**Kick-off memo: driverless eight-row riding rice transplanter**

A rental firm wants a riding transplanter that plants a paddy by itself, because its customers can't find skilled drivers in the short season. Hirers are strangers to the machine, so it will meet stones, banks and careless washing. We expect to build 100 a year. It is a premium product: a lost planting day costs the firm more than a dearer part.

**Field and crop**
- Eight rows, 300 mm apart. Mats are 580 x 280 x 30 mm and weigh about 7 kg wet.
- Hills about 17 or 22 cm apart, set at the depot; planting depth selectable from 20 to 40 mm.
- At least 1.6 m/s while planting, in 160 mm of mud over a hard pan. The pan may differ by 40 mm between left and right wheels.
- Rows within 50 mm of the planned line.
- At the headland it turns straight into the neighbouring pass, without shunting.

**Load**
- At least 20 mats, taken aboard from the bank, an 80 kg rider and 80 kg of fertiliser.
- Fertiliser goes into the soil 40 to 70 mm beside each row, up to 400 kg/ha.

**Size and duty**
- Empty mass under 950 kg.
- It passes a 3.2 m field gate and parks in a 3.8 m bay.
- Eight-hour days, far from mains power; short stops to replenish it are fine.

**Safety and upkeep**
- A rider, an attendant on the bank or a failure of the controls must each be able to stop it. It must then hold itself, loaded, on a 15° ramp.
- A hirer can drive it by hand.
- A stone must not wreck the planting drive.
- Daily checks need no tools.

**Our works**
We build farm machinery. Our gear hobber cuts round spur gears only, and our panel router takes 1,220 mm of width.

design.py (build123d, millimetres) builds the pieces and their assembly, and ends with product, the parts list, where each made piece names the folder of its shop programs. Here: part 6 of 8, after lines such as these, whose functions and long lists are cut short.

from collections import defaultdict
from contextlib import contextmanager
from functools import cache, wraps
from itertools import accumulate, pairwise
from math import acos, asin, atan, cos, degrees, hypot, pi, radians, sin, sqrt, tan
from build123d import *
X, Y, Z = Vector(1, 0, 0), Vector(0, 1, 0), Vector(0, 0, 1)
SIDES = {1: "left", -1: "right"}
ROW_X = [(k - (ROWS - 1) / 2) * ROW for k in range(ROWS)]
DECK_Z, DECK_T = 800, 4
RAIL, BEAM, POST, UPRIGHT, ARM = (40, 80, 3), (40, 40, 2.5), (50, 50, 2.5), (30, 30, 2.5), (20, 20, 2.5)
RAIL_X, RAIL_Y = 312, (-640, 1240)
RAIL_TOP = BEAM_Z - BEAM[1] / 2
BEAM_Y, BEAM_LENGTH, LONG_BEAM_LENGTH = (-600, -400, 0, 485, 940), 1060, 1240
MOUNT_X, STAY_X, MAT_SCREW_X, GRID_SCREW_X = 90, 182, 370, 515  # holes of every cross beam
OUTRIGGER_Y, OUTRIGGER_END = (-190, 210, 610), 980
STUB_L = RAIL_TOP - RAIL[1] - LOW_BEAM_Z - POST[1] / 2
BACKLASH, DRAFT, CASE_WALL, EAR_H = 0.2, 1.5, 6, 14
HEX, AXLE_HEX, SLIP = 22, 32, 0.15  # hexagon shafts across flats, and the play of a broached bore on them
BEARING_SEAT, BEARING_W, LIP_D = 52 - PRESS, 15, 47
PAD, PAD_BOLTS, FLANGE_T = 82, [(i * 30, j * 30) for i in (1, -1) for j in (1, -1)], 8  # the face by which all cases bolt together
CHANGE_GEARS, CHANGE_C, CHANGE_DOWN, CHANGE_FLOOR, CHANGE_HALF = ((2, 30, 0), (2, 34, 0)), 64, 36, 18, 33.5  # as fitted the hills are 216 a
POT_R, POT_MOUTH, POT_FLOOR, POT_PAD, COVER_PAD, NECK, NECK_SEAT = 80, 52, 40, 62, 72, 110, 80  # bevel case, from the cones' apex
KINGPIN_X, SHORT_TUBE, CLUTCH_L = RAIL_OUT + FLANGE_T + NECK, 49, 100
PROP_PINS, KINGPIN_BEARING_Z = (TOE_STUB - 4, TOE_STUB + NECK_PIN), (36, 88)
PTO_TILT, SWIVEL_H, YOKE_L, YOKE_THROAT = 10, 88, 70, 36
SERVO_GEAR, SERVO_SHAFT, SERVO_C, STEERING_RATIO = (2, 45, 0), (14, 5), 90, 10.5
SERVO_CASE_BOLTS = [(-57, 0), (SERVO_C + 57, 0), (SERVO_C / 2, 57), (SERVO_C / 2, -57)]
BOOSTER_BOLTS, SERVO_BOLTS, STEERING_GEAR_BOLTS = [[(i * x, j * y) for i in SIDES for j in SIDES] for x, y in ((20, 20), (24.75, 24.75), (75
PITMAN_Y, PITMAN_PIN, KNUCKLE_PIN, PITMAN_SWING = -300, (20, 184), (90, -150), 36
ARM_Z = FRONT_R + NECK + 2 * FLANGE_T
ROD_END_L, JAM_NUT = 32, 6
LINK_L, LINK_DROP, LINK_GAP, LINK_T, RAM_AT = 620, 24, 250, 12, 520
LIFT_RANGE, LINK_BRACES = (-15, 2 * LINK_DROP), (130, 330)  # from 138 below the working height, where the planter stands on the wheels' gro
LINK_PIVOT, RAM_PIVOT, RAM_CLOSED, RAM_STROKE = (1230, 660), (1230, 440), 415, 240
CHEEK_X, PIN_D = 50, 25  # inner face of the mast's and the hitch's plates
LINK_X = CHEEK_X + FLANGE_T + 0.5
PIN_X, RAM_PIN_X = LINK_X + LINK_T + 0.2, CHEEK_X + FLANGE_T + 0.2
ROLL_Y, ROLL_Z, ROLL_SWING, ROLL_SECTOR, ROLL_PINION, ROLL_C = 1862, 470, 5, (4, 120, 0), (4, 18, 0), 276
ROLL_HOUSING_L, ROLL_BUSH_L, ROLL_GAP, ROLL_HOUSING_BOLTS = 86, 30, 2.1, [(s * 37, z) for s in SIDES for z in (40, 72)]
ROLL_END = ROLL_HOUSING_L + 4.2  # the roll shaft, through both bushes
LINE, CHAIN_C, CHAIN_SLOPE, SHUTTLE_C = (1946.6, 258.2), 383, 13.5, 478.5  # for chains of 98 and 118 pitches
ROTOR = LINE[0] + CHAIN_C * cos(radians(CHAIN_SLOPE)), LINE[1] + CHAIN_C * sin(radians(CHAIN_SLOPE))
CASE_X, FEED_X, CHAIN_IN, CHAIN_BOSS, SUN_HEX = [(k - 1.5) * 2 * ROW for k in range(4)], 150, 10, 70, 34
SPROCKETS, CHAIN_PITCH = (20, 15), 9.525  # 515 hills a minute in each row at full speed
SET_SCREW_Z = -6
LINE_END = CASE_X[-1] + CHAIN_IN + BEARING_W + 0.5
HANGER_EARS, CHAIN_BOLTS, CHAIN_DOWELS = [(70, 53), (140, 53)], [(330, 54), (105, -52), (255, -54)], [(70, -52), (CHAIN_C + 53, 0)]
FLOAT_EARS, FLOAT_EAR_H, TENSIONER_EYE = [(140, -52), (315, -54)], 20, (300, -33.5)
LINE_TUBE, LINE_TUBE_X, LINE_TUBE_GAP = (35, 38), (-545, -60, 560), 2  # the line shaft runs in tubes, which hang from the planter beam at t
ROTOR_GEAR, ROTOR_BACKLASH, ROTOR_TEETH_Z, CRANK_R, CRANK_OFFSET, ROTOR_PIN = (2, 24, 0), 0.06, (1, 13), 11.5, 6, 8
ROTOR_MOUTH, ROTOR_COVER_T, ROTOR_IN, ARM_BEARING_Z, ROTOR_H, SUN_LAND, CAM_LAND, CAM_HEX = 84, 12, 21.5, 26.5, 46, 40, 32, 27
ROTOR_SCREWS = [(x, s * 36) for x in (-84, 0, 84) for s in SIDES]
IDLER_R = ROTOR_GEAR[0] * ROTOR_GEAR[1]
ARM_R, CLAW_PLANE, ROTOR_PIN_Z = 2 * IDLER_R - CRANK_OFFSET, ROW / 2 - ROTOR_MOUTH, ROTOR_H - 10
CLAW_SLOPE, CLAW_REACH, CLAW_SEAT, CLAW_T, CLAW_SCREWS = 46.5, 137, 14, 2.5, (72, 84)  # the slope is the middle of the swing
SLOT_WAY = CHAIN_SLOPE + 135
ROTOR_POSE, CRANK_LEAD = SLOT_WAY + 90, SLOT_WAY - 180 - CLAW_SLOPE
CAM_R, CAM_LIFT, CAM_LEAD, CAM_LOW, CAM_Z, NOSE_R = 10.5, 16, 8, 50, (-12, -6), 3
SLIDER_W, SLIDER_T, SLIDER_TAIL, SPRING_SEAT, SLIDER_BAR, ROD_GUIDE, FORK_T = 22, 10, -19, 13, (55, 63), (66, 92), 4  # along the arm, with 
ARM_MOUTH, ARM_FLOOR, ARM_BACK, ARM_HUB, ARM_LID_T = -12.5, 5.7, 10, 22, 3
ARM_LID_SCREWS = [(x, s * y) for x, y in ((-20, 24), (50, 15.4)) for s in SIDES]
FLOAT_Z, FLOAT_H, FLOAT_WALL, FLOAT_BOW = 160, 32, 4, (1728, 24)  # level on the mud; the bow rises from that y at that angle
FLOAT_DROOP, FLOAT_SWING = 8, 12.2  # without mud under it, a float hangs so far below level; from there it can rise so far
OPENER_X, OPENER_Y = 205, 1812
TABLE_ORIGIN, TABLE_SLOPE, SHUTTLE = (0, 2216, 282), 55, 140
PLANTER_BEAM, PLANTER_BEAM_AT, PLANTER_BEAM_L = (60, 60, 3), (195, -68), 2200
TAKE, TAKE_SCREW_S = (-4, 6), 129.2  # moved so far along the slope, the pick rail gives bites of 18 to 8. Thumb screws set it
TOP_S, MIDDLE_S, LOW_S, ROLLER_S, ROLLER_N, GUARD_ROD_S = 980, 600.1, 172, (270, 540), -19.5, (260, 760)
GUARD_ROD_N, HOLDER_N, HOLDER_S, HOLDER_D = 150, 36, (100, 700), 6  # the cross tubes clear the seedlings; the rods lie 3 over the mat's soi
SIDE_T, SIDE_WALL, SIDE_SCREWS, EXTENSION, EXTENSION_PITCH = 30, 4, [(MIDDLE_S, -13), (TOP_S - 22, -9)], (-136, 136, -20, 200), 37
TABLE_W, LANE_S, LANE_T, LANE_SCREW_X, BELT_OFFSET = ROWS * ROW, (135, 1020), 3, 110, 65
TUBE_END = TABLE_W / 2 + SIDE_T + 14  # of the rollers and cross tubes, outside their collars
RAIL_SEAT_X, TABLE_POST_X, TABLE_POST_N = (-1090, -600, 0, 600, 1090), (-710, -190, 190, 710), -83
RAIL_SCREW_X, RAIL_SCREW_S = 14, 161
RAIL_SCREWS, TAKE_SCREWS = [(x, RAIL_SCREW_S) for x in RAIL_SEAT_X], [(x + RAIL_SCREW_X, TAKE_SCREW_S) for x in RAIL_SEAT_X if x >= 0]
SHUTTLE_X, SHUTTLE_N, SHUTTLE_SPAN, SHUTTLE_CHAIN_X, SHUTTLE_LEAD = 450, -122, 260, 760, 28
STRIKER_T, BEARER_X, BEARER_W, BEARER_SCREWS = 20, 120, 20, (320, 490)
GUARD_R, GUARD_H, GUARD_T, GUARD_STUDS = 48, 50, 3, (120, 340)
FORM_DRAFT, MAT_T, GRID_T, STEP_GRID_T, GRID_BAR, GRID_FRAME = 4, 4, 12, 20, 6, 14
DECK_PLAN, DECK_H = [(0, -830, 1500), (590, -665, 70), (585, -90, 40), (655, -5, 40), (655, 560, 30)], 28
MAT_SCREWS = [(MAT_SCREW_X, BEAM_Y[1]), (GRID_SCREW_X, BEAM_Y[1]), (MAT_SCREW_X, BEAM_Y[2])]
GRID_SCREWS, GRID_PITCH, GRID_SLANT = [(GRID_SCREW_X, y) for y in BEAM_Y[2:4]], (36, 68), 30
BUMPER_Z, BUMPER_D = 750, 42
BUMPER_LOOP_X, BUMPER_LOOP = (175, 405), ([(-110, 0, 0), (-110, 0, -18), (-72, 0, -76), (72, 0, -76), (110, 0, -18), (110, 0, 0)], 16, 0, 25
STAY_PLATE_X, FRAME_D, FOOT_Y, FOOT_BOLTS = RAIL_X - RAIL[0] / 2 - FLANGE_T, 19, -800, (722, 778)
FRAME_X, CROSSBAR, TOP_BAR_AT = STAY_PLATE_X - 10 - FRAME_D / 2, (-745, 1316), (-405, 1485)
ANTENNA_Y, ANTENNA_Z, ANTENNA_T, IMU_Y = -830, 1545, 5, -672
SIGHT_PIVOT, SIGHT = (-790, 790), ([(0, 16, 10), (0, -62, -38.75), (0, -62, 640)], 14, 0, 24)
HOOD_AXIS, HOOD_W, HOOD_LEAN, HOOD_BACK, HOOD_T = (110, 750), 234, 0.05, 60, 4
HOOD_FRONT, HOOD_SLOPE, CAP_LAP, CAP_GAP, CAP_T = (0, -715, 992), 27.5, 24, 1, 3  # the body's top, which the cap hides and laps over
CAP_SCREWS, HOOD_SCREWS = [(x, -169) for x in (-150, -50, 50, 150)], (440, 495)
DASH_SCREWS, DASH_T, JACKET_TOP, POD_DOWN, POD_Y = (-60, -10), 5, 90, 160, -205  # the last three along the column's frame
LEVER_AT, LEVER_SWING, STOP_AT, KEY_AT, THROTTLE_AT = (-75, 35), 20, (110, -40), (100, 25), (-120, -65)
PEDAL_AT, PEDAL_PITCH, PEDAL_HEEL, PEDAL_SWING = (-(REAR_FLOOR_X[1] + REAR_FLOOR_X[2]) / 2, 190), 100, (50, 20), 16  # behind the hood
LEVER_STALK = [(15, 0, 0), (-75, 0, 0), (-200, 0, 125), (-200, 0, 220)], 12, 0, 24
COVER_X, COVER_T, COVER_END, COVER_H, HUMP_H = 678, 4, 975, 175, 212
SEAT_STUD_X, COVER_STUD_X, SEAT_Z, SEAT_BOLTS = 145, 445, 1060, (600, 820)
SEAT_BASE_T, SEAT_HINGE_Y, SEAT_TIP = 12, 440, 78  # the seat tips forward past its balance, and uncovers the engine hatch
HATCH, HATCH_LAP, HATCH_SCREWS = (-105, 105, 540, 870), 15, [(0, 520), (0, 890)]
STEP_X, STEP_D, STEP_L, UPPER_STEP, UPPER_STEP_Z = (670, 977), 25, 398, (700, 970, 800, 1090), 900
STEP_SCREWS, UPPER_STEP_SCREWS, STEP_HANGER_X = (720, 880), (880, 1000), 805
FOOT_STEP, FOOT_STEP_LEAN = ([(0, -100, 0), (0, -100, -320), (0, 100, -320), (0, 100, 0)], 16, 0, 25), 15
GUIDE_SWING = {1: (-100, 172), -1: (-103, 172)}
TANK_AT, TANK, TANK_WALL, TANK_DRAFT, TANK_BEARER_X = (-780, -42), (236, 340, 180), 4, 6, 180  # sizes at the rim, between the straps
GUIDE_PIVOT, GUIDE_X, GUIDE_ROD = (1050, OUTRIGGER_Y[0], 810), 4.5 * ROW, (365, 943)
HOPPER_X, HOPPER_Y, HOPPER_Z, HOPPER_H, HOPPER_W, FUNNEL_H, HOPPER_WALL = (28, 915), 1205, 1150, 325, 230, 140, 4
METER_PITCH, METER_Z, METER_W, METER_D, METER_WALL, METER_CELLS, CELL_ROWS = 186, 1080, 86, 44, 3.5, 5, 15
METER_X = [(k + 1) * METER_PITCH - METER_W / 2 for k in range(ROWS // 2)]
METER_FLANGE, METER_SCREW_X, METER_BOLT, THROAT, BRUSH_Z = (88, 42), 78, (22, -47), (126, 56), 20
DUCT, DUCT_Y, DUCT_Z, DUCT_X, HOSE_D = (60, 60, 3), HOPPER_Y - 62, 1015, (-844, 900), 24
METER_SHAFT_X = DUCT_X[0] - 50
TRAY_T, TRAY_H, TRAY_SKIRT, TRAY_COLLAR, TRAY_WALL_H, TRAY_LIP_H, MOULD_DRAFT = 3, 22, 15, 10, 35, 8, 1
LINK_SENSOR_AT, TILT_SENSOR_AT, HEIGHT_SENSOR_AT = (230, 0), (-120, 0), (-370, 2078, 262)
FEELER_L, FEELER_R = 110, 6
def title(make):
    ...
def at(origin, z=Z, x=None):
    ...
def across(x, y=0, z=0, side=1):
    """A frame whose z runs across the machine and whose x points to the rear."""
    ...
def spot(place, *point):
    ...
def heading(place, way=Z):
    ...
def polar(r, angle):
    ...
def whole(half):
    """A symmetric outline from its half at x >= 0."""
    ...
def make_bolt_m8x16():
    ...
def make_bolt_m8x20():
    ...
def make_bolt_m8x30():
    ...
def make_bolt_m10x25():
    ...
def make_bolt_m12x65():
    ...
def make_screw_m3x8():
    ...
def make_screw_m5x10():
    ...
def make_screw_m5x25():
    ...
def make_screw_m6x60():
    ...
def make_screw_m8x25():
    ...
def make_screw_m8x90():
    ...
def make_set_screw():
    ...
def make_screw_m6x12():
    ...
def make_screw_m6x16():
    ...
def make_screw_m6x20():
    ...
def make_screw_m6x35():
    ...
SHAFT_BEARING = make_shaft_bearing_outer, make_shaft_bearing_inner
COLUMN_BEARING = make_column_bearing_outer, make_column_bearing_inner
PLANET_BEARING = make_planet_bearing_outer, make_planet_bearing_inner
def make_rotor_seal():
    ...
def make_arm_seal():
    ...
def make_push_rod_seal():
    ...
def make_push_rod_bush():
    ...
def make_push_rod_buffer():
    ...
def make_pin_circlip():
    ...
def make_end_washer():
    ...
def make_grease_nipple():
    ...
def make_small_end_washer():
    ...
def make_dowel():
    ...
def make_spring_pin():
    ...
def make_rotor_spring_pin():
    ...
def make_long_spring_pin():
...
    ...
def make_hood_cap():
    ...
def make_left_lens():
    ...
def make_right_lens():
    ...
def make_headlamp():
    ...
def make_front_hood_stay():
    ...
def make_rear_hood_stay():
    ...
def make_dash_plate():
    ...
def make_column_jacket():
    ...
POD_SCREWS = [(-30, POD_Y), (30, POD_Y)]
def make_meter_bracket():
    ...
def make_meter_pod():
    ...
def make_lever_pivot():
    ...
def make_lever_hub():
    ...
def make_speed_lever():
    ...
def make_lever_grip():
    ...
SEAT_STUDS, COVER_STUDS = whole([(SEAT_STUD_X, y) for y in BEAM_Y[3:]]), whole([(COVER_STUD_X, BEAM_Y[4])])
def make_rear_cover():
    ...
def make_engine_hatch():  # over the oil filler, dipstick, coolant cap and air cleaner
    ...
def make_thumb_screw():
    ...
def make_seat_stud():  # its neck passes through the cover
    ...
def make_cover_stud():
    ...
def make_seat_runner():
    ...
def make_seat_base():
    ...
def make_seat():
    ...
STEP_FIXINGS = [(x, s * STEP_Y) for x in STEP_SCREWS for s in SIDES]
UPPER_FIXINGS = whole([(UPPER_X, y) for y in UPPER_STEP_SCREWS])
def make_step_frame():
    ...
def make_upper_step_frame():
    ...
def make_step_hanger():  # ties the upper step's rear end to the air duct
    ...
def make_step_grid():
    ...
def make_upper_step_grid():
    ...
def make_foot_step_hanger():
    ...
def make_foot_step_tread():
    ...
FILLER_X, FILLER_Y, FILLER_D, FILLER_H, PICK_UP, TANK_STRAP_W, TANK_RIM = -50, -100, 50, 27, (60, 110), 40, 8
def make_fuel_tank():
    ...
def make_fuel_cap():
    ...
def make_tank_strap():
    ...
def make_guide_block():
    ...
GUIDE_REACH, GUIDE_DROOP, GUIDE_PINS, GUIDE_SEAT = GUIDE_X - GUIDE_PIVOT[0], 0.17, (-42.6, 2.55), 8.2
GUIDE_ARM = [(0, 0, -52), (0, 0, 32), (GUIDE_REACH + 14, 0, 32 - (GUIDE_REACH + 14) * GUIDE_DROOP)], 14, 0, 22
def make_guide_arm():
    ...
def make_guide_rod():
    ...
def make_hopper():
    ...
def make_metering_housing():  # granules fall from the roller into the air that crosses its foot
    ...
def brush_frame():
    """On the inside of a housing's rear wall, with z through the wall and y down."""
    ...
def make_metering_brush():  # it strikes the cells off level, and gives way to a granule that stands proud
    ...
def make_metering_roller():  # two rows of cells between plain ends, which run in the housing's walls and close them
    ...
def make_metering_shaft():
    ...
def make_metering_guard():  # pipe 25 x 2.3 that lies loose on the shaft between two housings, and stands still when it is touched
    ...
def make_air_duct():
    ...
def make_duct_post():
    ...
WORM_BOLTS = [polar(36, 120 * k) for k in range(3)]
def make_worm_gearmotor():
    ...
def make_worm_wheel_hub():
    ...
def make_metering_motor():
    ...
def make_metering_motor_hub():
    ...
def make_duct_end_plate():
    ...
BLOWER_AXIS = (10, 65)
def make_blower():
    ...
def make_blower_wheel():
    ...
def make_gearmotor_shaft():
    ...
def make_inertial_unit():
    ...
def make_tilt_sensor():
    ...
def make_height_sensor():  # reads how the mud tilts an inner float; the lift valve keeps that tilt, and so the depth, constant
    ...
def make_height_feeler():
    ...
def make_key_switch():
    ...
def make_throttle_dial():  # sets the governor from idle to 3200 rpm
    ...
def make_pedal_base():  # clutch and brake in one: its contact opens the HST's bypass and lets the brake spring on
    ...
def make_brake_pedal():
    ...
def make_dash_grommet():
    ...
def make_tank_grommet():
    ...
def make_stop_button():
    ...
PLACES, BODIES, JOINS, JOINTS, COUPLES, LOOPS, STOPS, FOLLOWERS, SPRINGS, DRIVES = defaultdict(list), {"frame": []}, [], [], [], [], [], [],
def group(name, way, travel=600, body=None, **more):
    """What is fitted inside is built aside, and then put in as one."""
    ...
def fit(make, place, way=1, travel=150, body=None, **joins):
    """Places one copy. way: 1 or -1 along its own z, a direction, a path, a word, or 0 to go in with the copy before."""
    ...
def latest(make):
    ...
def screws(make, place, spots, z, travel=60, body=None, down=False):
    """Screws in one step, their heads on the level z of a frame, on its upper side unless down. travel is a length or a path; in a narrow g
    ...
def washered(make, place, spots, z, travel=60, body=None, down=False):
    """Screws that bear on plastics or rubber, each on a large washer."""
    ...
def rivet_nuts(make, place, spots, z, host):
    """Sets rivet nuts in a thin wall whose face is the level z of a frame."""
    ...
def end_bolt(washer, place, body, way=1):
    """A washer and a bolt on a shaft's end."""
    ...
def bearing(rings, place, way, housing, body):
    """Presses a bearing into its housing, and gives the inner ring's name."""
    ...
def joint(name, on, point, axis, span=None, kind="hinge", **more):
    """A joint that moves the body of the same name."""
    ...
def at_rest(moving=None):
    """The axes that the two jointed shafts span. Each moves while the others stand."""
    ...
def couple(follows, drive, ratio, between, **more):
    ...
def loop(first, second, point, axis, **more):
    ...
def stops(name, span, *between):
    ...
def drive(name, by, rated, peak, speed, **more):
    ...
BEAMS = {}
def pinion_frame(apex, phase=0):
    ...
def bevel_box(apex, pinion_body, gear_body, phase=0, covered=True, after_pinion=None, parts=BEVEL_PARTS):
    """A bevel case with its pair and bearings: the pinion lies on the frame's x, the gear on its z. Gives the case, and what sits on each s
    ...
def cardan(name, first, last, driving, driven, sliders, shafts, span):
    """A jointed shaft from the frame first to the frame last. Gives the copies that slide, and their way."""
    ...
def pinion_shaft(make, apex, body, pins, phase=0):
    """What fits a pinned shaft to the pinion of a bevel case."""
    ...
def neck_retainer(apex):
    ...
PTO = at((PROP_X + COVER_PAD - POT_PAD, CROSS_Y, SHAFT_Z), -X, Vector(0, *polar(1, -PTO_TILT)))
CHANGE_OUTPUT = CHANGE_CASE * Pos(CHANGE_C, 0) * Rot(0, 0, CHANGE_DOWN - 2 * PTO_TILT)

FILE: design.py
def steering():
    with group("steering drive", Z, 700):
        fit(make_steering_gear, STEERING_BOX)
        gears = fit(make_steering_input, SERVO_CASE, 0, body="column"), fit(make_steering_output, STEERING_BOX, 0, body="steer")
        fit(make_servo_plate, SERVO_CASE)
        screws(make_screw_m5x25, SERVO_CASE, BOOSTER_BOLTS, 6)
        motor = SERVO_CASE * Pos(SERVO_C, 0, 0)
        servo = fit(make_steering_servo, motor, [heading(motor) * -32, X * 150]), fit(make_steering_servo_shaft, motor, 0, body="servo")
        screws(make_screw_m5x25, motor, SERVO_BOLTS, 6)
        pair = fit(make_servo_gear, motor * Pos(0, 0, 6), body="servo"), fit(make_column_gear, SERVO_CASE * Pos(0, 0, 6), body="column")
        fit(make_servo_gear_cover, SERVO_CASE * Pos(0, 0, 6))
        screws(make_screw_m6x35, SERVO_CASE, SERVO_CASE_BOLTS, 35)
        fit(make_steering_sensor, SERVO_CASE * Pos(0, 0, 35))
        fit(make_steering_sensor_hub, SERVO_CASE * Pos(0, 0, 35), 0, body="column")
        screws(make_screw_m5x10, SERVO_CASE, [(34, 0), (-34, 0)], 40)
    screws(make_bolt_m8x20, STEERING_BOX, STEERING_GEAR_BOLTS, 12, 35)
    fit(make_pitman_arm, Pos(0, PITMAN_Y, ARM_Z - 12), -1, body="steer")
    for make, z in ((make_end_washer, -12), (make_bolt_m10x25, -16)):
        screws(make, Pos(0, PITMAN_Y, ARM_Z), [(0, 0)], z, body="steer", down=True)
    joint("steer", "frame", (0, PITMAN_Y, ARM_Z), Z, (-PITMAN_SWING, PITMAN_SWING))
    joint("column", "frame", SERVO_CASE.position, heading(COLUMN))
    joint("servo", "frame", motor.position, heading(COLUMN))
    couple("column", "steer", -STEERING_RATIO, gears, unit=True)
    couple("servo", "column", -1, pair)
    drive("steer", servo, 360, 510, 57)  # 38 N m and 100 rpm at the column
    for s, hand in SIDES.items():
        inner, outer = Vector(s * PITMAN_PIN[0], PITMAN_Y + PITMAN_PIN[1], ARM_Z + 12), Vector(s * (KINGPIN_X + KNUCKLE_PIN[0]), KNUCKLE_PIN[1], ARM_Z + 12)
        ends = ((at(inner, Z, outer - inner), "steer"), (at(outer, Z, inner - outer), f"{hand} knuckle"))
        with group(f"{hand} tie rod", Z, 40, f"{hand} tie rod"):
            fit(make_tie_rod, ends[0][0] * at((ROD_END_L + JAM_NUT, 0, 0), X))
            for place, body in ends:
                with group(f"{hand} rod end on {body}", heading(place, -X), 40):
                    fit(make_rod_end, place)
                    fit(make_rod_end_ball, place, 0, body=body)
                    fit(make_thin_nut_m12, place * at((ROD_END_L, 0, 0), X), 1, 40)
        for (place, body), arm in zip(ends, (12, FLANGE_T)):
            fit(make_bolt_m12x65, place * Pos(0, 0, 12), 1, 75, body)
            screws(make_lock_nut_m12, place, [(0, 0)], -12 - arm, 30, body, down=True)
        joint(f"{hand} tie rod", "steer", inner, Z)
        loop(f"{hand} tie rod", f"{hand} knuckle", outer, Z)


FLOATS = [f"float {k + 1}" for k in range(len(CASE_X))]
HANGING = Pos(STRAP_EARS[1]) * Rot(FLOAT_DROOP, 0, 0) * Pos(-STRAP_EARS[1])


def link_pin(point, body, spacers=(), pin=make_link_pin, half=PIN_X):
    """A pin across the linkage, with a circlip at each end."""
    for make, x in spacers:
        fit(make, across(x, point.Y, point.Z), -Z, 150, body)
    axle = fit(pin, across(0, point.Y, point.Z), -1, 160, body)
    for s in SIDES:
        fit(make_pin_circlip, across(s * half, point.Y, point.Z, s), 1, 30, body, snap=axle)

def lift_linkage():
    for name, rise in (("lift", 0), ("top link", LINK_GAP)):
        pivot = Vector(0, *LINK_PIVOT) + Z * rise
        with group(f"{name} links", Y, 300, name):
            first = fit(make_lift_link, at(pivot + X * LINK_X, X, LINK_WAY))
            braces = [fit(make_link_brace, at(pivot + LINK_WAY * along - X * LINK_X, X), -1, weld=first) for along in LINK_BRACES]
            fit(make_lift_link, at(pivot - X * (LINK_X + LINK_T), X, LINK_WAY), -1, weld=braces)
        link_pin(pivot, "frame")
    mount(make_tilt_sensor, LINK_SENSOR, 64, body="top link")
    joint("lift", "frame", (0, *LINK_PIVOT), X, LIFT_RANGE, after=at_rest("lift"))
    joint("top link", "frame", pivot, X)
    base = Vector(0, *RAM_PIVOT)
    ram, out = at(base, X, RAM_EYE - base), (RAM_EYE - base).length - RAM_CLOSED
    cylinder = fit(make_lift_cylinder, ram, -Z, body="ram"), fit(make_lift_cylinder_rod, ram * Pos(out, 0, 0), 0, body="ram rod")
    link_pin(base, "frame", [(make_ram_spacer, 13), (make_ram_spacer, -CHEEK_X)], make_ram_pin, RAM_PIN_X)
    link_pin(RAM_EYE, "lift", [(make_eye_spacer, 13), (make_eye_spacer, -LINK_X)])
    with group("hitch", Y, 300, "hitch"):
        place = at((0, ROLL_Y - 2 - ROLL_HOUSING_L, ROLL_Z), Y, X)
        housing = fit(make_roll_housing, place)
        _, right = [fit(make_hitch_plate, across(x, HITCH.Y, HITCH.Z), s, weld=housing) for x, s in ((CHEEK_X, 1), (-CHEEK_X - FLANGE_T, -1))]
        fit(make_roll_lug, at((-ROLL_C, ROLL_Y - 6, ROLL_Z), -Y, X), -X, weld=right)
        for end in (Rot(180, 0, 0), Pos(0, 0, ROLL_HOUSING_L)):
            fit(make_roll_bush, place * end, press=housing)
        fit(make_grease_nipple, place * at((0, -30, ROLL_HOUSING_L / 2), -Y))
        axis, phase = at((-ROLL_C, ROLL_Y - 11, ROLL_Z), Y, X), 180 / ROLL_PINION[1]
        motor = worm_drive(axis, 5, "level pinion", phase)
        with group("level pinion", Y, 100, "level pinion"):
            pinion = fit(make_roll_pinion, axis * Pos(0, 0, 11) * Rot(0, 0, phase))
            fit(make_gearmotor_shaft, axis * Pos(0, 0, -45) * Rot(0, 0, phase), weld=pinion, clamp=motor[1])
    joint("level pinion", "hitch", axis.position, Y)
    drive("level", motor, 380, 560, 5.4)
    for rise in (0, LINK_GAP):
        link_pin(HITCH + Z * rise, "hitch")
    joint("hitch", "lift", HITCH, X)
    loop("top link", "hitch", HITCH + Z * LINK_GAP, X)
    joint("ram", "frame", base, X)
    joint("ram rod", "ram", RAM_EYE, heading(ram, X), (-out, RAM_STROKE - out), "slide")
    loop("ram rod", "lift", RAM_EYE, X)
    drive("lift", cylinder, 2400, 3300, 20)  # 130 bar


def set_screw(sprocket, body):
    fit(make_set_screw, PLACES[title(sprocket)][-1] * at((0, HEX / 2 + 6, SET_SCREW_Z), Y), 1, 60, body)


def planter_frame():
    with group("planter frame", Z):
        beam = fit(make_planter_beam, TABLE * Pos(0, *PLANTER_BEAM_AT))
        below = -TABLE_NORMAL
        for x in CASE_X:
            fit(make_chain_case_hanger, chain_frame(x + EAR_H), below, weld=beam)
        fit(make_feed_case_bracket, across(FEED_X - POT_PAD - FLANGE_T, *LINE), below, weld=beam)
        cheeks = [fit(make_roll_cheek, across(x, ROLL_Y, ROLL_Z), below, weld=beam) for x in (30, -30 - FLANGE_T)]
        front = at((0, ROLL_Y, ROLL_Z), -Y, X)
        with group("roll pivot", -Y, 200):
            face = fit(make_roll_plate, front * Pos(0, 0, -10), weld=cheeks)
            fit(make_roll_shaft, front, weld=face)
        for x in RAIL_SEAT_X:
            fit(make_rail_seat, TABLE * Pos(x, RAIL_SCREW_S, -38), weld=beam)
        for x in TABLE_POST_X:
            fit(make_table_post, TABLE * Pos(x, sum(TABLE_POST_S) / 2, TABLE_POST_N) * Rot(0, 0, 90), weld=beam)
        back = fit(make_guard_plate, GUARD_FACE, -1, 60, weld=latest(make_table_post))
        for x in GUARD_STUDS:
            fit(make_guard_stud, GUARD_FACE * at((x, 0, 0), -Z), 1, 40, weld=back)
        fit(make_height_sensor_lug, across(HEIGHT_SENSOR_AT[0] - 5), below, weld=beam)
        for make, x, (start, _) in zip((make_right_line_tube, make_middle_line_tube, make_left_line_tube), LINE_TUBE_X, LINE_TUBE_ENDS):
            with group(title(make).lower(), below, 200):
                lug = fit(make_line_tube_lug, across(x, *LINE), weld=beam)
                fit(make, across(start + LINE_TUBE_GAP, *LINE), 1, 300, weld=lug)
        for make in (make_left_side_guard, make_right_side_guard):
            fit(make, Pos(), below, weld=beam)


def arm_unit(tag, s, middle):
    """One planting arm with its claw, and its push rod held back. Gives its case, the pin that follows the cam, and the frame of its lid."""
    arm, rod = f"arm {tag}", f"push rod {tag}"
    back, top, mouth = middle * Pos(-CAM_LIFT, 0, 0), middle * at((0, -CLAW_SEAT * s, 0), Y * -s, X), middle * at((0, 0, ARM_MOUTH), -Z, X)

    def along(frame, x):
        return frame * at((x, 0, 0), X, Y * -s)

    hand = fit(make_left_planting_arm if s > 0 else make_right_planting_arm, middle)
    fit(make_push_rod_bush, along(middle, ROD_GUIDE[0]), press=hand)
    fit(make_push_rod_seal, along(middle, ROD_GUIDE[1] - 4), press=hand)
    with group(f"slider {tag}", heading(middle, -Z), 60, rod):
        slider = fit(make_push_slider, back)
        nose = fit(make_dowel, back * at((-CAM_R - NOSE_R, 0, SLIDER_T / 2), -Z), press=slider)
    spring = fit(make_push_rod_spring, along(middle, SPRING_SEAT), X * -s)
    fit(make_push_rod_buffer, along(middle, SLIDER_BAR[1]), X * -s)
    pusher = fit(make_push_rod, along(back, SLIDER_BAR[1]), body=rod)
    fit(make_push_fork, along(back, CLAW_REACH - FORK_T), body=rod, press=pusher)
    fit(make_claw, top)
    screws(make_screw_m5x10, top, [(u, 0) for u in CLAW_SCREWS], CLAW_T)
    joint(rod, arm, spot(middle, ROD_GUIDE[0] + 10, 0, 0), heading(middle, X), (-0.5, CAM_LIFT), "slide")
    SPRINGS.append({"copy": spring, "from": [arm, list(spot(middle, SPRING_SEAT, 0, 0))], "to": [rod, list(spot(back, SLIDER_BAR[0], 0, 0))]})
    return hand, nose, mouth


def rotor(k, x, s, boss_of):
    """A fixed sun and two idlers keep both planets pointing one way; their slots swing the arms, and a cam on the case works each push rod."""
    carrier, row = f"rotor {k}", 2 * k - (s < 0)

    def frame(angle, r=0, toward=0):
        return at(Vector(x + s * ROTOR_MOUTH, *ROTOR) + Vector(0, *polar(r, toward)), X * s, Vector(0, *polar(1, angle)))

    place, gears = frame(ROTOR_POSE), []
    with group(f"rotor of row {row}", X * s, 150, carrier):
        case = fit(make_rotor_case, place)
        for letter, turn in (("a", ROTOR_POSE), ("b", ROTOR_POSE + 180)):
            tag, swing = f"{row}{letter}", degrees(asin(CRANK_OFFSET / CRANK_R * sin(radians(turn - SLOT_WAY))))
            idler, planet, arm = f"idler {tag}", f"planet {tag}", f"arm {tag}"
            crank, slot = frame(SLOT_WAY + swing, ARM_R, turn), frame(SLOT_WAY, 2 * IDLER_R, turn)
            ring_in = bearing(PLANET_BEARING, crank * Pos(0, 0, ARM_BEARING_Z), -1, case, arm)
            shaft = fit(make_planet_shaft, crank, -1, body=arm, press=ring_in)
            with group(arm, X * s, 100, arm):
                hand, nose, mouth = arm_unit(tag, s, frame(180 + CLAW_SLOPE + swing, ARM_R, turn) * Pos(0, 0, CLAW_PLANE))
                cam = fit(make_left_push_cam if s > 0 else make_right_push_cam, frame(turn + 180, ARM_R, turn) * Pos(0, 0, CLAW_PLANE), -1, body=carrier)
                lid = fit(make_arm_lid, mouth)
                fit(make_arm_seal, mouth * at((0, 0, 6.5), -Z), -1, press=lid)
                screws(make_screw_m3x8, mouth, ARM_LID_SCREWS, ARM_LID_T)
            fit(make_spring_pin, crank * at((0, -13, CLAW_PLANE + ARM_HUB - 6), Y), -s, 30, arm, press=[hand, shaft])
            fit(make_idler_pin, frame(turn, IDLER_R, turn) * Pos(0, 0, ROTOR_H - 55), -1, press=case)
            gears.append((idler, planet, fit(make_planet_gear, slot, -1, body=planet), fit(make_idler_gear, frame(turn + 180 / ROTOR_GEAR[1], IDLER_R, turn), -1, body=idler)))
            joint(idler, carrier, spot(frame(turn), IDLER_R, 0, ROTOR_IN / 2), X)
            joint(planet, carrier, spot(slot, 0, 0, 6), X)
            joint(arm, carrier, spot(crank, 0, 0, ARM_BEARING_Z + 6), X)
            loop(planet, arm, spot(crank, CRANK_R, 0, ROTOR_IN - 4), X, type="slot", along=list(heading(slot, X)))
            FOLLOWERS.append({"joint": f"push rod {tag}", "between": [nose, cam], "toward": 1})
        sun = fit(make_sun_gear, frame(CHAIN_SLOPE), -1, body="level", press=boss_of)
        for idler, planet, outer, between in gears:
            couple(idler, carrier, 1, (between, sun), planet=True)
            couple(planet, idler, -1, (outer, between), planet=True)
        with group(f"cover of row {row}", X * -s, 100):
            cover = fit(make_rotor_cover, place * Pos(0, 0, -ROTOR_COVER_T))
            fit(make_rotor_seal, place * Pos(0, 0, -ROTOR_COVER_T), -1, press=cover)
            for side in SIDES:
                fit(make_planet_pin, place * Pos(2 * side * IDLER_R, 0, -ROTOR_COVER_T), press=cover)
        screws(make_screw_m5x25, place, ROTOR_SCREWS, -ROTOR_COVER_T, down=True)
    fit(make_rotor_spring_pin, place * at((0, -22.5, ROTOR_PIN_Z), Y), s, 100, carrier, press=[case, latest(make_rotor_shaft)])


def float_unit(k, x, halves):
    """A float pivots at its tail, under the rotors, and its bow rides up and down on the mud. Out of the mud it hangs on its front straps."""
    name, top, place = f"float {k}", HANGING * Pos(x, 0, FLOAT_Z + FLOAT_H), chain_frame(x)
    with group(name, -heading(top), 300, name):
        hull = fit(make_float, HANGING * Pos(x, 0, FLOAT_Z))
        rivet_nuts(make_sealed_rivet_nut, top, FLOAT_SCREWS, 0, hull)
        with group(f"openers {k}", heading(top), 200):
            bar = fit(make_opener_bar, top)
            for s in SIDES:
                fit(make_opener, HANGING * Pos(x + s * OPENER_X, OPENER_Y, FLOAT_Z - 40), weld=bar)
        for make, ear in zip((make_front_float_strap, make_rear_float_strap), STRAP_EARS):
            for s in SIDES:
                fit(make, HANGING * at((x, ear.Y, 0), Y * -s, X * s), heading(top))
        screws(make_screw_m6x16, top, FLOAT_SCREWS, 4)
    screws(make_float_pivot, place, FLOAT_EARS[1:], 25, 70)
    screws(make_lock_nut_m6, place, FLOAT_EARS[1:], -25, 30, down=True)
    pin = fit(make_long_spring_pin, place * Pos(*FLOAT_EARS[0], -30), 1, 70, press=halves)
    joint(name, "level", STRAP_EARS[1] + X * x, -X, (0, FLOAT_SWING), holds_by="load")
    stops(name, [0], latest(make_front_float_strap), pin)
    stops(name, [FLOAT_SWING], hull, halves[0])


def planting_unit(k, x, line_phase):
    """One chain case with two rotors and a float. Gives what sits on the line shaft."""
    place, carrier = chain_frame(x), f"rotor {k}"
    shafts = {"line shaft": across(x, *LINE) * Rot(0, 0, line_phase), carrier: across(x, *ROTOR) * Rot(0, 0, ROTOR_POSE)}
    with group(f"planting unit {k}", heading(place, -Y), 300):
        halves = {-1: fit(make_chain_case, place * Rot(180, 0, 0))}
        on = {name: [bearing(SHAFT_BEARING, axis * Pos(0, 0, -CHAIN_IN - BEARING_W), 1, halves[-1], name)] for name, axis in shafts.items()}
        for (name, axis), make in zip(shafts.items(), (make_line_sprocket, make_rotor_sprocket)):
            on[name].insert(0, fit(make, axis, body=name))
        chain = fit(make_chain, place, "wound")
        fit(make_dowel, place * Pos(*TENSIONER_EYE, -16), press=halves[-1])
        fit(make_chain_tensioner, place)
        for u, v in CHAIN_DOWELS:
            fit(make_dowel, place * Pos(u, v, -8), press=halves[-1])
        with group(f"chain case cover {k}", X, 100):
            halves[1] = fit(make_chain_case_cover, place)
            for name, axis in shafts.items():
                on[name].append(bearing(SHAFT_BEARING, axis * Pos(0, 0, CHAIN_IN), -1, halves[1], name))
        screws(make_screw_m8x25, place, CHAIN_BOLTS, EAR_H)
        fit(make_rotor_shaft, shafts[carrier] * Pos(0, 0, -ROTOR_MOUTH - ROTOR_H), 1, 300, carrier, press=on[carrier])
        joint(carrier, "level", (x, *ROTOR), X)
        float_unit(k, x, list(halves.values()))
        for s in SIDES:
            rotor(k, x, s, halves[s])
    screws(make_bolt_m8x30, place, HANGER_EARS, EAR_H + 6, [X * 100, Z * -400])
    couple(carrier, "line shaft", SPROCKETS[0] / SPROCKETS[1], (on[carrier][0], on["line shaft"][0]), belt=chain)
    return on["line shaft"]


def height_sensor():
    above = spot(HANGING.inverse(), *HEIGHT_SENSOR_AT).Z - FLOAT_Z - FLOAT_H
    place, droop = across(*HEIGHT_SENSOR_AT), FLOAT_DROOP + degrees(asin((above - FEELER_R) / FEELER_L))
    fit(make_height_sensor, place)
    fit(make_height_feeler, place * Rot(0, 0, 180 + droop), 0, body="height feeler")
    screws(make_screw_m5x10, place, whole([(32, 0)]), 3)
    joint("height feeler", "level", spot(place, 0, 0, 18), -X, (-3, 43))
    FOLLOWERS.append({"joint": "height feeler", "between": ["Height feeler-1", "Float-2"], "toward": -1})


def table_section(x, s=0, n=0, side=1):
    return TABLE * at((x, s, n), X * side, Y)


def seedling_table():
    fit(make_table_rail, TABLE, UP_SLOPE + TABLE_NORMAL)
    screws(make_screw_m6x12, TABLE, RAIL_SCREWS, -26)
    for (s, hand), make in zip(SIDES.items(), (make_left_pick_rail, make_right_pick_rail)):
        name, middle_seat = f"{hand} take", f"Rail seat-{RAIL_SEAT_X.index(0) + 1}"
        fit(make, TABLE, [TABLE_NORMAL * 20, UP_SLOPE * 120], body=name)
        clamps = screws(make_thumb_screw, TABLE, flipped(TAKE_SCREWS, -s), -38, 30, name, True)
        joint(name, "level", spot(TABLE, -s * RAIL_SEAT_X[-2], TAKE_SCREW_S, -30), UP_SLOPE, TAKE, "slide", holds_by=[clamps[0], middle_seat])
        stops(name, TAKE, clamps[0], middle_seat)
    shoes = [(x, TOP_S) for x in TABLE_POST_X]
    for k, shoe in enumerate(shoes):
        rivet_nuts(make_rivet_nut_m6, TABLE, [shoe], TABLE_POST_N + 15, f"Table post-{k + 1}")
    screws(make_table_shoe, TABLE, shoes, TABLE_POST_N + 15)
    washered(make_screw_m6x60, TABLE, shoes, TABLE_POST_N + 15 + 48)
    with group("seedling table", X, 2700, "shuttle"):
        fit(make_table_side, table_section(-(TABLE_W + SIDE_T) / 2))
        for make in (make_slide_bar, make_middle_bar, make_top_bar):
            fit(make, TABLE)
        fit(make_glide_channel, TABLE, -1, press="Slide bar-1")  # its barbs are not drawn
        rollers = [fit(make_belt_roller, table_section(-TUBE_END, s, ROLLER_N), body=name) for s, name in zip(ROLLER_S, ("idle roller", "feed roller"))]
        for x in ROW_X:
            belt = fit(make_feed_belt, table_section(x - BELT_OFFSET, ROLLER_S[0], ROLLER_N), 1, 2500)
            if x == SHUTTLE_X:
                lever = fit(make_feed_ratchet_lever, table_section(x, ROLLER_S[1], ROLLER_N), 1, 1000, "feed ratchet")
                fit(make_feed_ratchet_hub, table_section(x - 6, ROLLER_S[1], ROLLER_N), 0, body="feed roller", clamp=rollers[1])
            fit(make_feed_belt, table_section(x + BELT_OFFSET, ROLLER_S[0], ROLLER_N), 1, 2500)
        for k, x in enumerate(ROW_X):
            fit(make_table_lane, TABLE * Pos(x, 0, 0) * Rot(0, 180, 0), -(not k))
        screws(make_lane_extension, TABLE, [(x, TOP_S) for x in ROW_X], 0)
        for s, z in ((LOW_S, 0), (TOP_S, TRAY_T)):
            washered(make_screw_m6x16, TABLE, [(x + side * LANE_SCREW_X, s) for x in ROW_X for side in SIDES], z)
        washered(make_screw_m6x16, TABLE, [(x, MIDDLE_S) for x in ROW_X if x != SHUTTLE_X], 0)
        for x in ROW_X[1:6:2]:
            fit(make_roller_bearer, table_section(x + BEARER_X - BEARER_W / 2), -TABLE_NORMAL)
            washered(make_screw_m6x20, TABLE, [(x + BEARER_X, s) for s in BEARER_SCREWS], 0)
        with group("mat holders", [X * -50, TABLE_NORMAL * 200]):
            low, high = (TABLE * at((0, s, GUARD_ROD_N), X, leg) for s, leg in zip(GUARD_ROD_S, HOLDER_LEGS))
            tubes = [fit(make_mat_guard_rod, low)]
            rods = [fit(make_mat_holder, TABLE * Pos(x, 0, 0), heading(low, X), 30, weld=tubes) for x in HOLDER_X]
            tubes.append(fit(make_mat_guard_rod, high, heading(high, -X), 30, weld=rods))
    fit(make_table_side, table_section((TABLE_W + SIDE_T) / 2), body="shuttle")
    for side in SIDES:
        washered(make_screw_m6x60, table_section(0), SIDE_SCREWS, side * (TABLE_W / 2 + SIDE_T), 70, "shuttle", side < 0)
        for s, name, tube in zip(ROLLER_S + GUARD_ROD_S, ("idle roller", "feed roller", "shuttle", "shuttle"), rollers + tubes):
            n = ROLLER_N if s in ROLLER_S else GUARD_ROD_N
            fit(make_roller_collar, table_section(side * (TABLE_W / 2 + SIDE_T + 0.3), s, n, side), body=name, clamp=tube)
            fit(make_roller_plug, table_section(side * TUBE_END, s, n, side), body=name, press=tube)
    axis = table_section(SHUTTLE_X, MIDDLE_S, SHUTTLE_N)
    with group("shuttle drive", -TABLE_NORMAL, 200):
        frame, nut = fit(make_shuttle_frame, axis), fit(make_shuttle_nut, axis, 0, body="shuttle")
        screw = fit(make_shuttle_screw, axis, 0, body="shuttle screw")
        small = fit(make_rotor_sprocket, table_section(SHUTTLE_CHAIN_X, MIDDLE_S, SHUTTLE_N), body="shuttle screw")
        set_screw(make_rotor_sprocket, "shuttle screw")
    strikers = [fit(make_feed_striker, TABLE * Pos(SHUTTLE_X - s * SHUTTLE_SPAN, MIDDLE_S, TABLE_POST_N + 15 + STRIKER_T / 2) * Rot(0, 90 - 90 * s, 0) * Pos(0, 0, -STRIKER_T / 2), [UP_SLOPE * -200, X * -s * 110]) for s in SIDES]
    screws(make_screw_m8x90, TABLE, [(SHUTTLE_X + i * SHUTTLE_SPAN, MIDDLE_S + j * 28) for i in SIDES for j in SIDES], SHUTTLE_N - 24, 100, down=True)
    washered(make_screw_m6x35, TABLE, [(SHUTTLE_X, MIDDLE_S)], 0, body="shuttle")
    chain = fit(make_shuttle_chain, SHUTTLE_CHAIN, "wound")
    guard = GUARD_FACE * Rot(180, 0, 0)
    fit(make_chain_guard, guard, [X * -48, heading(guard, X) * 66, Y * -200, X * -700])
    washered(make_screw_m6x16, guard, [(x, 0) for x in GUARD_STUDS], GUARD_H, 30)
    joint("shuttle screw", "level", axis.position, X)
    couple("shuttle screw", "line shaft", SPROCKETS[0] / SPROCKETS[1], (small, latest(make_line_sprocket)), belt=chain)
    joint("shuttle", "level", axis.position, X, (-SHUTTLE, SHUTTLE), "slide")
    stops("shuttle", (-SHUTTLE, SHUTTLE), nut, frame)
    couple("shuttle", "shuttle screw", SHUTTLE_LEAD / 360, (nut, screw), unit=True)  # 20 picks of 14 a stroke; crossed grooves reverse it at each end
    for s, name in zip(ROLLER_S, ("idle roller", "feed roller")):
        joint(name, "shuttle", spot(TABLE, 0, s, ROLLER_N), X)
    couple("idle roller", "feed roller", 1, rollers, belt=belt)
    joint("feed ratchet", "shuttle", spot(TABLE, SHUTTLE_X, ROLLER_S[1], ROLLER_N), -X, (0, 50))
    FOLLOWERS.append({"joint": "feed ratchet", "between": [lever, *strikers], "toward": -1})


def planter():
    feed = at((FEED_X, *LINE), X, heading(PTO, -X))
    line_phase, small = 180 - 2 * PTO_TILT, pinion_frame(feed, 2 * PTO_TILT)
    last_yoke = small * Pos(0, 0, NECK + YOKE_L)
    sliding, way = cardan("cardan", CHANGE_OUTPUT * Pos(0, 0, 2 * CHANGE_HALF + YOKE_L), last_yoke, "change shaft", "feed shaft",
                          (make_cardan_slider, make_safety_clutch), ("Clutch shaft-2", "Feed shaft-2"), (-65, 65))
    with group("planter", Y, 900, "level", aside={name: list(way * -60) for name in sliding}):
        planter_frame()
        mount(make_tilt_sensor, at((TILT_SENSOR_AT[0], ROLL_Y + 10, ROLL_Z), Y, X), 64)
        height_sensor()
        with group("feed case", -Z, 300):
            _, on_feed, on_line = bevel_box(feed, "feed shaft", "line shaft", 2 * PTO_TILT, after_pinion=pinion_shaft(make_feed_shaft, feed, "feed shaft", PROP_PINS[:1], 2 * PTO_TILT))
            neck_retainer(feed)
        screws(make_bolt_m8x20, feed * Rot(0, 0, 90), PAD_BOLTS, -POT_PAD - FLANGE_T, 22, down=True)
        for k, x in enumerate(CASE_X):
            on_line += planting_unit(k + 1, x, line_phase)
        fit(make_line_sprocket, across(-SHUTTLE_CHAIN_X, *LINE) * Rot(0, 0, line_phase), -Z, body="line shaft")
        fit(make_line_shaft, across(-LINE_END, *LINE) * Rot(0, 0, line_phase), 1, 2000, "line shaft", press=on_line)
        set_screw(make_line_sprocket, "line shaft")
        for s in SIDES:
            end_bolt(make_small_end_washer, across(s * LINE_END, *LINE, s), "line shaft")
        seedling_table()
    front = at((0, ROLL_Y, ROLL_Z), -Y, X)
    end_bolt(make_end_washer, front * Pos(0, 0, ROLL_END), "level", [Y * -26, Z * 60, X * 300])
    joint("level", "hitch", front.position, Y, (-ROLL_SWING, ROLL_SWING), after=at_rest("level"))
    couple("level pinion", "level", -ROLL_SECTOR[1] / ROLL_PINION[1], ("Roll pinion-1", "Roll plate-1"))
    joint("feed shaft", "level", feed.position, heading(PTO, X))
    for s in SIDES:
        loop("cardan last cross", "feed shaft", spot(last_yoke, 25 * s, 0, 0), heading(last_yoke, X))
    joint("line shaft", "level", feed.position, X)
    couple("line shaft", "feed shaft", 0.5, (on_line[0], on_feed[0]))


def upright(x, y, z0, z1):
    """The place of a box section that stands between two heights."""
    return at((x, y, (z0 + z1) / 2), X, Z)


STEPS = [Pos(0, (OUTRIGGER_Y[k] + OUTRIGGER_Y[k + 1]) / 2, RAIL_TOP + STEP_D / 2) * Rot(0, 0, turn) for k, turn in ((0, 0), (1, 0), (1, 180))]
UPPER_STEPS = [Pos(s * (UPPER_STEP[0] + UPPER_STEP[1]) / 2, 0, 0) for s in SIDES]

def weld_body_frames():
    rails = {1: "Chassis rail-1", -1: "Chassis rail-2"}
    stays = [fit(make_bumper_stay, across(s * (STAY_PLATE_X + FLANGE_T / 2) - FLANGE_T / 2), -Z, weld=rails[s]) for s in SIDES]
    bumper = fit(make_bumper, Pos(), weld=stays)
    fit(make_sight_lug, across(SIGHT[1] / 2, *SIGHT_PIVOT), Z - Y, weld=bumper)
    for s in SIDES:
        a, b = (Vector(s * x, bumper_y(x), BUMPER_Z - BUMPER_D / 2) for x in BUMPER_LOOP_X)
        fit(make_bumper_loop, at((a + b) / 2, Z, b - a), -Z, weld=bumper)
        post = fit(make_low_beam_stub, upright(s * (OUTRIGGER_END + BEAM[0] / 2), GUIDE_PIVOT[1], GUIDE_PIVOT[2] - 40 - STUB_L, GUIDE_PIVOT[2] - 40), X * s, weld="Outrigger-1" if s > 0 else "Tank bearer-2")
        fit(make_guide_block, guide_frame(s), weld=post)
    for place, first in zip(STEPS, (1, 2, 4)):
        frame = fit(make_step_frame, place, weld=[f"Outrigger-{first}", f"Outrigger-{first + 1}"])
        if first > 1:
            top = Pos(0, 25, 0) * place * Pos(STEP_X[1] - STEP_D / 2, 0, 0) * Rot(0, -FOOT_STEP_LEAN, 0) * Pos(0, 0, -STEP_D / 2)
            hanger = fit(make_foot_step_hanger, top, -1, weld=frame)
            fit(make_foot_step_tread, Pos(spot(top, 0, 0, FOOT_STEP[0][1][2]) + Z * FOOT_STEP[1] / 2), weld=hanger)
    for place, outrigger in zip(UPPER_STEPS, ("Outrigger-3", "Outrigger-5")):
        fit(make_upper_step_frame, place, Y, weld=outrigger)
    for make, spots in ((make_seat_stud, SEAT_STUDS), (make_cover_stud, COVER_STUDS)):
        for x, y in spots:
            fit(make, Pos(x, y, DECK_Z - DECK_T), weld=BEAMS[y])
    posts = [fit(make_duct_post, upright(s * RAIL_X, DUCT_Y, RAIL_TOP, DUCT_Z - DUCT[1] / 2), Z, weld=rails[s]) for s in SIDES]
    duct = fit(make_air_duct, Pos(sum(DUCT_X) / 2, DUCT_Y, DUCT_Z), weld=posts)
    for k, s in enumerate(SIDES):
        fit(make_step_hanger, across(s * STEP_HANGER_X - FLANGE_T / 2), Y - Z, weld=[duct, f"Upper step frame-{k + 1}"])
    fit(make_duct_end_plate, across(DUCT_X[0] - 5, HOPPER_Y, METER_Z), -1, weld=duct)


def guide_frame(s):
    return at((s * GUIDE_PIVOT[0], *GUIDE_PIVOT[1:]), Z, X * s)


def mount(make, place, pitch, way=1, body=None):
    """A unit with two ears, and its screws."""
    fit(make, place, way, 200, body)
    screws(make_screw_m5x10, place, whole([(pitch / 2, 0)]), 3, body=body)


def fuel_tank():
    tank = Pos(*TANK_AT, RAIL_TOP + 2)
    fit(make_tank_strap, tank * Rot(-90, 0, 0), Z)
    vessel = fit(make_fuel_tank, tank, Z, 250)
    fit(make_tank_strap, tank * Rot(90, 0, 0), Z)
    washered(make_screw_m6x16, tank, whole([(TANK_BEARER_X, 0)]), 2)
    fit(make_tank_grommet, tank * Pos(*PICK_UP, TANK[2] / 2), press=vessel)
    fit(make_fuel_cap, tank * Pos(FILLER_X, FILLER_Y, TANK[2] / 2 + FILLER_H), press=vessel)


def deck():
    for make in (make_front_deck, make_deck):
        fit(make, ON_DECK * Pos(0, 0, -DECK_H), Z, 500)
    for s, make in ((1, make_left_floor_mat), (-1, make_right_floor_mat)):
        fit(make, ON_DECK)
        washered(make_screw_m6x20, ON_DECK, flipped(MAT_SCREWS, s), MAT_T)
        fit(make_deck_grid, ON_DECK * Pos(0, 0, GRID_T * (s < 0)) * Rot(0, 90 - 90 * s, 0), Z)
        washered(make_screw_m6x35, ON_DECK, flipped(GRID_SCREWS, s), GRID_T)
    for make, frame, places, fixings, z in ((make_step_grid, "Step frame", STEPS, STEP_FIXINGS, STEP_D / 2), (make_upper_step_grid, "Upper step frame", UPPER_STEPS, UPPER_FIXINGS, UPPER_STEP_Z + STEP_D / 2)):
        for k, place in enumerate(places):
            rivet_nuts(make_rivet_nut_m6, place, fixings, z, f"{frame}-{k + 1}")
            fit(make, place * Pos(0, 0, z))
            washered(make_screw_m6x35, place, fixings, z + STEP_GRID_T)
    base = ON_DECK * Pos(*PEDAL_AT)
    pedal = fit(make_pedal_base, base), fit(make_brake_pedal, base * Pos(0, *PEDAL_HEEL) * Rot(-30, 0, 0), 0, body="brake pedal")
    screws(make_screw_m5x25, base, whole([(PEDAL_PITCH / 2, 0)]), 3)
    joint("brake pedal", "frame", spot(base, 0, *PEDAL_HEEL), X, (0, PEDAL_SWING), holds_by=list(pedal))
    for s, hand in SIDES.items():
        place, name = guide_frame(s), f"{hand} guide"
        arm = fit(make_guide_arm, place, body=name)
        fit(make_guide_rod, place * Pos(GUIDE_REACH, 0, GUIDE_ROD[0] - GUIDE_PIVOT[2]), 1, 600, name, glue=arm)
        for z in GUIDE_PINS:
            fit(make_spring_pin, place * at((0, -13, z), Y), -1, 60, name, press=arm)
        clamp = fit(make_screw_m6x20, place * at((0, -GUIDE_ARM[1] / 2 - 20, -16), -Y), 1, 30)
        joint(name, "frame", place.position, Z * -s, GUIDE_SWING[s], holds_by=[clamp, arm])


def hood():
    for s in SIDES:
        for make, y, top, fixings in ((make_front_hood_stay, BEAM_Y[1], SLOPE, HOOD_SCREWS), (make_rear_hood_stay, BEAM_Y[2], DASH, DASH_SCREWS)):
            rivet_nuts(make_rivet_nut_m6, top, [(s * STAY_X, a) for a in fixings], -HOOD_T, fit(make, across(s * STAY_X), Z))
            screws(make_screw_m6x20, ON_DECK, [(s * STAY_X, y)], 4)
    with group("hood", Z):
        rivet_nuts(make_rivet_nut_m6, DASH, CAP_SCREWS, 0, fit(make_hood, Pos()))
        for place in LAMPS:
            fit(make_headlamp, place)
            washered(make_screw_m6x16, place, LAMP_SCREWS, -HOOD_T, down=True)
    washered(make_screw_m6x20, SLOPE, whole([(STAY_X, a) for a in HOOD_SCREWS]), 0)
    with group("hood cap", heading(SLOPE), 200):
        cap = fit(make_hood_cap, SLOPE)
        for s, make in zip(SIDES, (make_left_lens, make_right_lens)):
            fit(make, lens_frame(s), glue=cap)  # a bead of adhesive behind the seam, which is not drawn, laps over both
    washered(make_screw_m6x16, DASH, CAP_SCREWS, CAP_T)
    pod, lever = COLUMN * Pos(0, 0, -POD_DOWN), DASH * Pos(*LEVER_AT, DASH_T + 25)
    with group("dash", heading(DASH), 200):
        with group("dash weldment", Z):
            panel = fit(make_dash_plate, DASH)
            jacket = fit(make_column_jacket, DASH, weld=panel)
            fit(make_meter_bracket, pod * Pos(0, 0, -4), weld=jacket)
        top_ring = bearing(COLUMN_BEARING, COLUMN * Pos(0, 0, -JACKET_TOP - 12), 1, jacket, "column")
        fit(make_meter_pod, pod * Pos(0, POD_Y, 0))
        screws(make_screw_m6x12, pod, POD_SCREWS, -4, down=True)
        mount(make_stop_button, DASH * Pos(*STOP_AT, DASH_T), 70)
        mount(make_key_switch, DASH * Pos(*KEY_AT, DASH_T), 64)
        mount(make_throttle_dial, DASH * Pos(*THROTTLE_AT, DASH_T), 64)
        fit(make_dash_grommet, DASH * Pos(0, -70, DASH_T), 1, 30, press=panel)
        unit = fit(make_lever_pivot, lever, 1, 60), fit(make_lever_hub, lever, 0, body="speed lever")
        screws(make_screw_m5x10, lever, [(s * 15, -32) for s in SIDES], -22)
    screws(make_screw_m6x20, DASH, whole([(STAY_X, a) for a in DASH_SCREWS]), DASH_T)
    stalk = fit(make_speed_lever, lever, -X, body="speed lever", clamp=unit[1])
    fit(make_lever_grip, lever * Pos(LEVER_STALK[0][-1]) * Pos(0, 0, -70), body="speed lever", press=stalk)
    joint("speed lever", "frame", lever.position, X, (-LEVER_SWING, LEVER_SWING), holds_by=list(unit))
    fit(make_steering_column, SERVO_CASE * Pos(0, 0, -30), 1, 700, "column", clamp=["Steering input-1", "Steering sensor hub-1"], press=top_ring)
    fit(make_steering_wheel, COLUMN, body="column")
    fit(make_bolt_m8x20, COLUMN * Pos(0, 0, -46), body="column")


def antenna_frame():
    with group("antenna frame", -Y, 900):
        with group("antenna weldment", Z):
            frame = fit(make_antenna_frame, Pos())
            for s, z in [(s, z) for s in SIDES for z in FOOT_BOLTS]:
                fit(make_frame_spacer, across(s * STAY_PLATE_X, FOOT_Y, z, -s), -1, 40, weld=frame)
            bar = fit(make_frame_crossbar, across(FRAME_D / 2 - FRAME_X, *CROSSBAR), -Y, weld=frame)
            mast = fit(make_antenna_mast, upright(0, CROSSBAR[0], CROSSBAR[1] + FRAME_D / 2, ANTENNA_Z - ANTENNA_T), Z, weld=bar)
            fit(make_antenna_plate, Pos(0, 0, ANTENNA_Z - ANTENNA_T), weld=mast)
        mount(make_inertial_unit, Pos(0, IMU_Y, ANTENNA_Z), 120)
        fit(make_antenna, Pos(0, ANTENNA_Y, ANTENNA_Z))
        screws(make_antenna_bolt, Pos(), [(0, ANTENNA_Y)], ANTENNA_Z - ANTENNA_T, down=True)
    for s in SIDES:
        screws(make_screw_m6x35, across(0), [(FOOT_Y, z) for z in FOOT_BOLTS], s * (FRAME_X - FRAME_D / 2), 40, down=s > 0)
    pivot = Pos(0, *SIGHT_PIVOT)
    with group("centre sight", -X, 40, "centre sight"):
        rod = fit(make_sight_rod, pivot)
        fit(make_sight_tip, pivot * Pos(SIGHT[0][-1]) * Pos(0, 0, -105), press=rod)
    cheek = across(-SIGHT[1] / 2, *SIGHT_PIVOT, -1)
    spring = fit(make_wave_washer, cheek, 1, 40)
    fit(make_screw_m6x35, cheek * Pos(0, 0, 0.5), 1, 50)
    screws(make_lock_nut_m6, cheek, [(0, 0)], -SIGHT[1] - FLANGE_T, 40, down=True)
    joint("centre sight", "frame", pivot.position, X, (0, 33), holds_by=[spring, rod])


def rear_cover():
    fit(make_rear_cover, ON_DECK, Z, 400)
    washered(make_screw_m6x16, ON_DECK, COVER_STUDS, COVER_H)
    rivet_nuts(make_sealed_rivet_nut, ON_DECK, HATCH_SCREWS, HUMP_H, "Rear cover-1")
    fit(make_engine_hatch, ON_DECK * Pos(0, 0, HUMP_H))
    screws(make_thumb_screw, ON_DECK, HATCH_SCREWS, HUMP_H + COVER_T)
    with group("seat", Z):
        seat = fit(make_seat_base, Pos(0, 0, SEAT_Z)), fit(make_seat, Pos(0, 0, SEAT_Z), 0, body="seat")
        for s in SIDES:
            fit(make_seat_runner, across(s * SEAT_STUD_X), -Z)
        screws(make_bolt_m8x16, Pos(), whole([(SEAT_STUD_X, y) for y in SEAT_BOLTS]), SEAT_Z - SEAT_BASE_T - 4, down=True)
    screws(make_bolt_m8x20, ON_DECK, SEAT_STUDS, HUMP_H + 4, 22)
    joint("seat", "frame", (0, SEAT_HINGE_Y, SEAT_Z - SEAT_BASE_T / 2), X, (0, SEAT_TIP))
    stops("seat", (0, SEAT_TIP), *seat)


def worm_drive(place, t, body, phase=0, parts=(make_worm_gearmotor, make_worm_wheel_hub), way=-1):
    """A worm gearmotor behind a plate of thickness t."""
    unit = fit(parts[0], place, way), fit(parts[1], place * Rot(0, 0, phase), 0, body=body)
    screws(make_screw_m6x16, place, WORM_BOLTS, t, 30)
    return unit


def fertilizer():
    motor = worm_drive(across(DUCT_X[0] - 5, HOPPER_Y, METER_Z), 5, "metering", parts=(make_metering_motor, make_metering_motor_hub))
    rollers = []
    for k, (x,) in enumerate(whole([(x,) for x in METER_X])):
        unit, bolts = Pos(x, HOPPER_Y, METER_Z), whole([(METER_BOLT[0], -METER_BOLT[1])])
        rivet_nuts(make_rivet_nut_m6, at((x, DUCT_Y, METER_Z), Y, X), bolts, DUCT[0] / 2, "Air duct-1")
        with group(f"metering unit {k + 1}", Y, 200):
            housing = fit(make_metering_housing, unit)
            rivet_nuts(make_rivet_nut_m6, unit, whole([(METER_SCREW_X, 0)]), HOPPER_Z - METER_Z, housing)
            rollers.append(fit(make_metering_roller, unit * across(0) * Rot(0, 180 * k, 0), body="metering"))  # every other one lies end for end, so the rows fill in turn
            for wall in (unit * Rot(0, 0, turn) * brush_frame() for turn in (0, 180)):
                fit(make_metering_brush, wall, heading(wall, -Y), 100)
                screws(make_screw_m5x10, wall, [(0, 0)], METER_WALL)
        washered(make_screw_m6x60, unit * at((0, 0, 0), Y, X), bolts, 20, [Y * 130, X * 2000])
    for x in (*[x + METER_W / 2 for x in METER_X[:-1]], *[METER_W / 2 - x for x in METER_X], 0, DUCT_X[0]):
        fit(make_metering_guard, across(x + 0.25, HOPPER_Y, METER_Z), -Y, 100)
    shaft = fit(make_metering_shaft, across(METER_SHAFT_X, HOPPER_Y, METER_Z), 1, 1700, "metering", clamp=motor[1])
    for place, roller in zip(PLACES["Metering roller"], rollers):
        fit(make_spring_pin, place * at((0, -13, 0), Y), 1, 80, "metering", press=[shaft, roller])
    joint("metering", "frame", (0, HOPPER_Y, METER_Z), X)
    drive("metering", motor, 4.5, 9, 660)  # 16 cc a turn: 470 kg a hectare at full speed
    outlet = Pos(DUCT_X[1], DUCT_Y, DUCT_Z)
    fan = fit(make_blower, outlet, X), fit(make_blower_wheel, outlet * across(0, *BLOWER_AXIS), 0, body="blower")
    screws(make_screw_m6x12, outlet, [(-20, 0)], DUCT[1] / 2)
    joint("blower", "frame", spot(outlet, 100, *BLOWER_AXIS), X)
    drive("blower", fan, 0.15, 0.4, 36000)
    for s in SIDES:
        place = at((0, HOPPER_Y, HOPPER_Z), Z, X * s)
        hopper = fit(make_hopper, place)
        washered(make_screw_m6x20, place, [(x + side * METER_SCREW_X, 0) for x in METER_X for side in SIDES], HOPPER_WALL)
        hopper_lid(f"{SIDES[s]} lid", place, hopper)
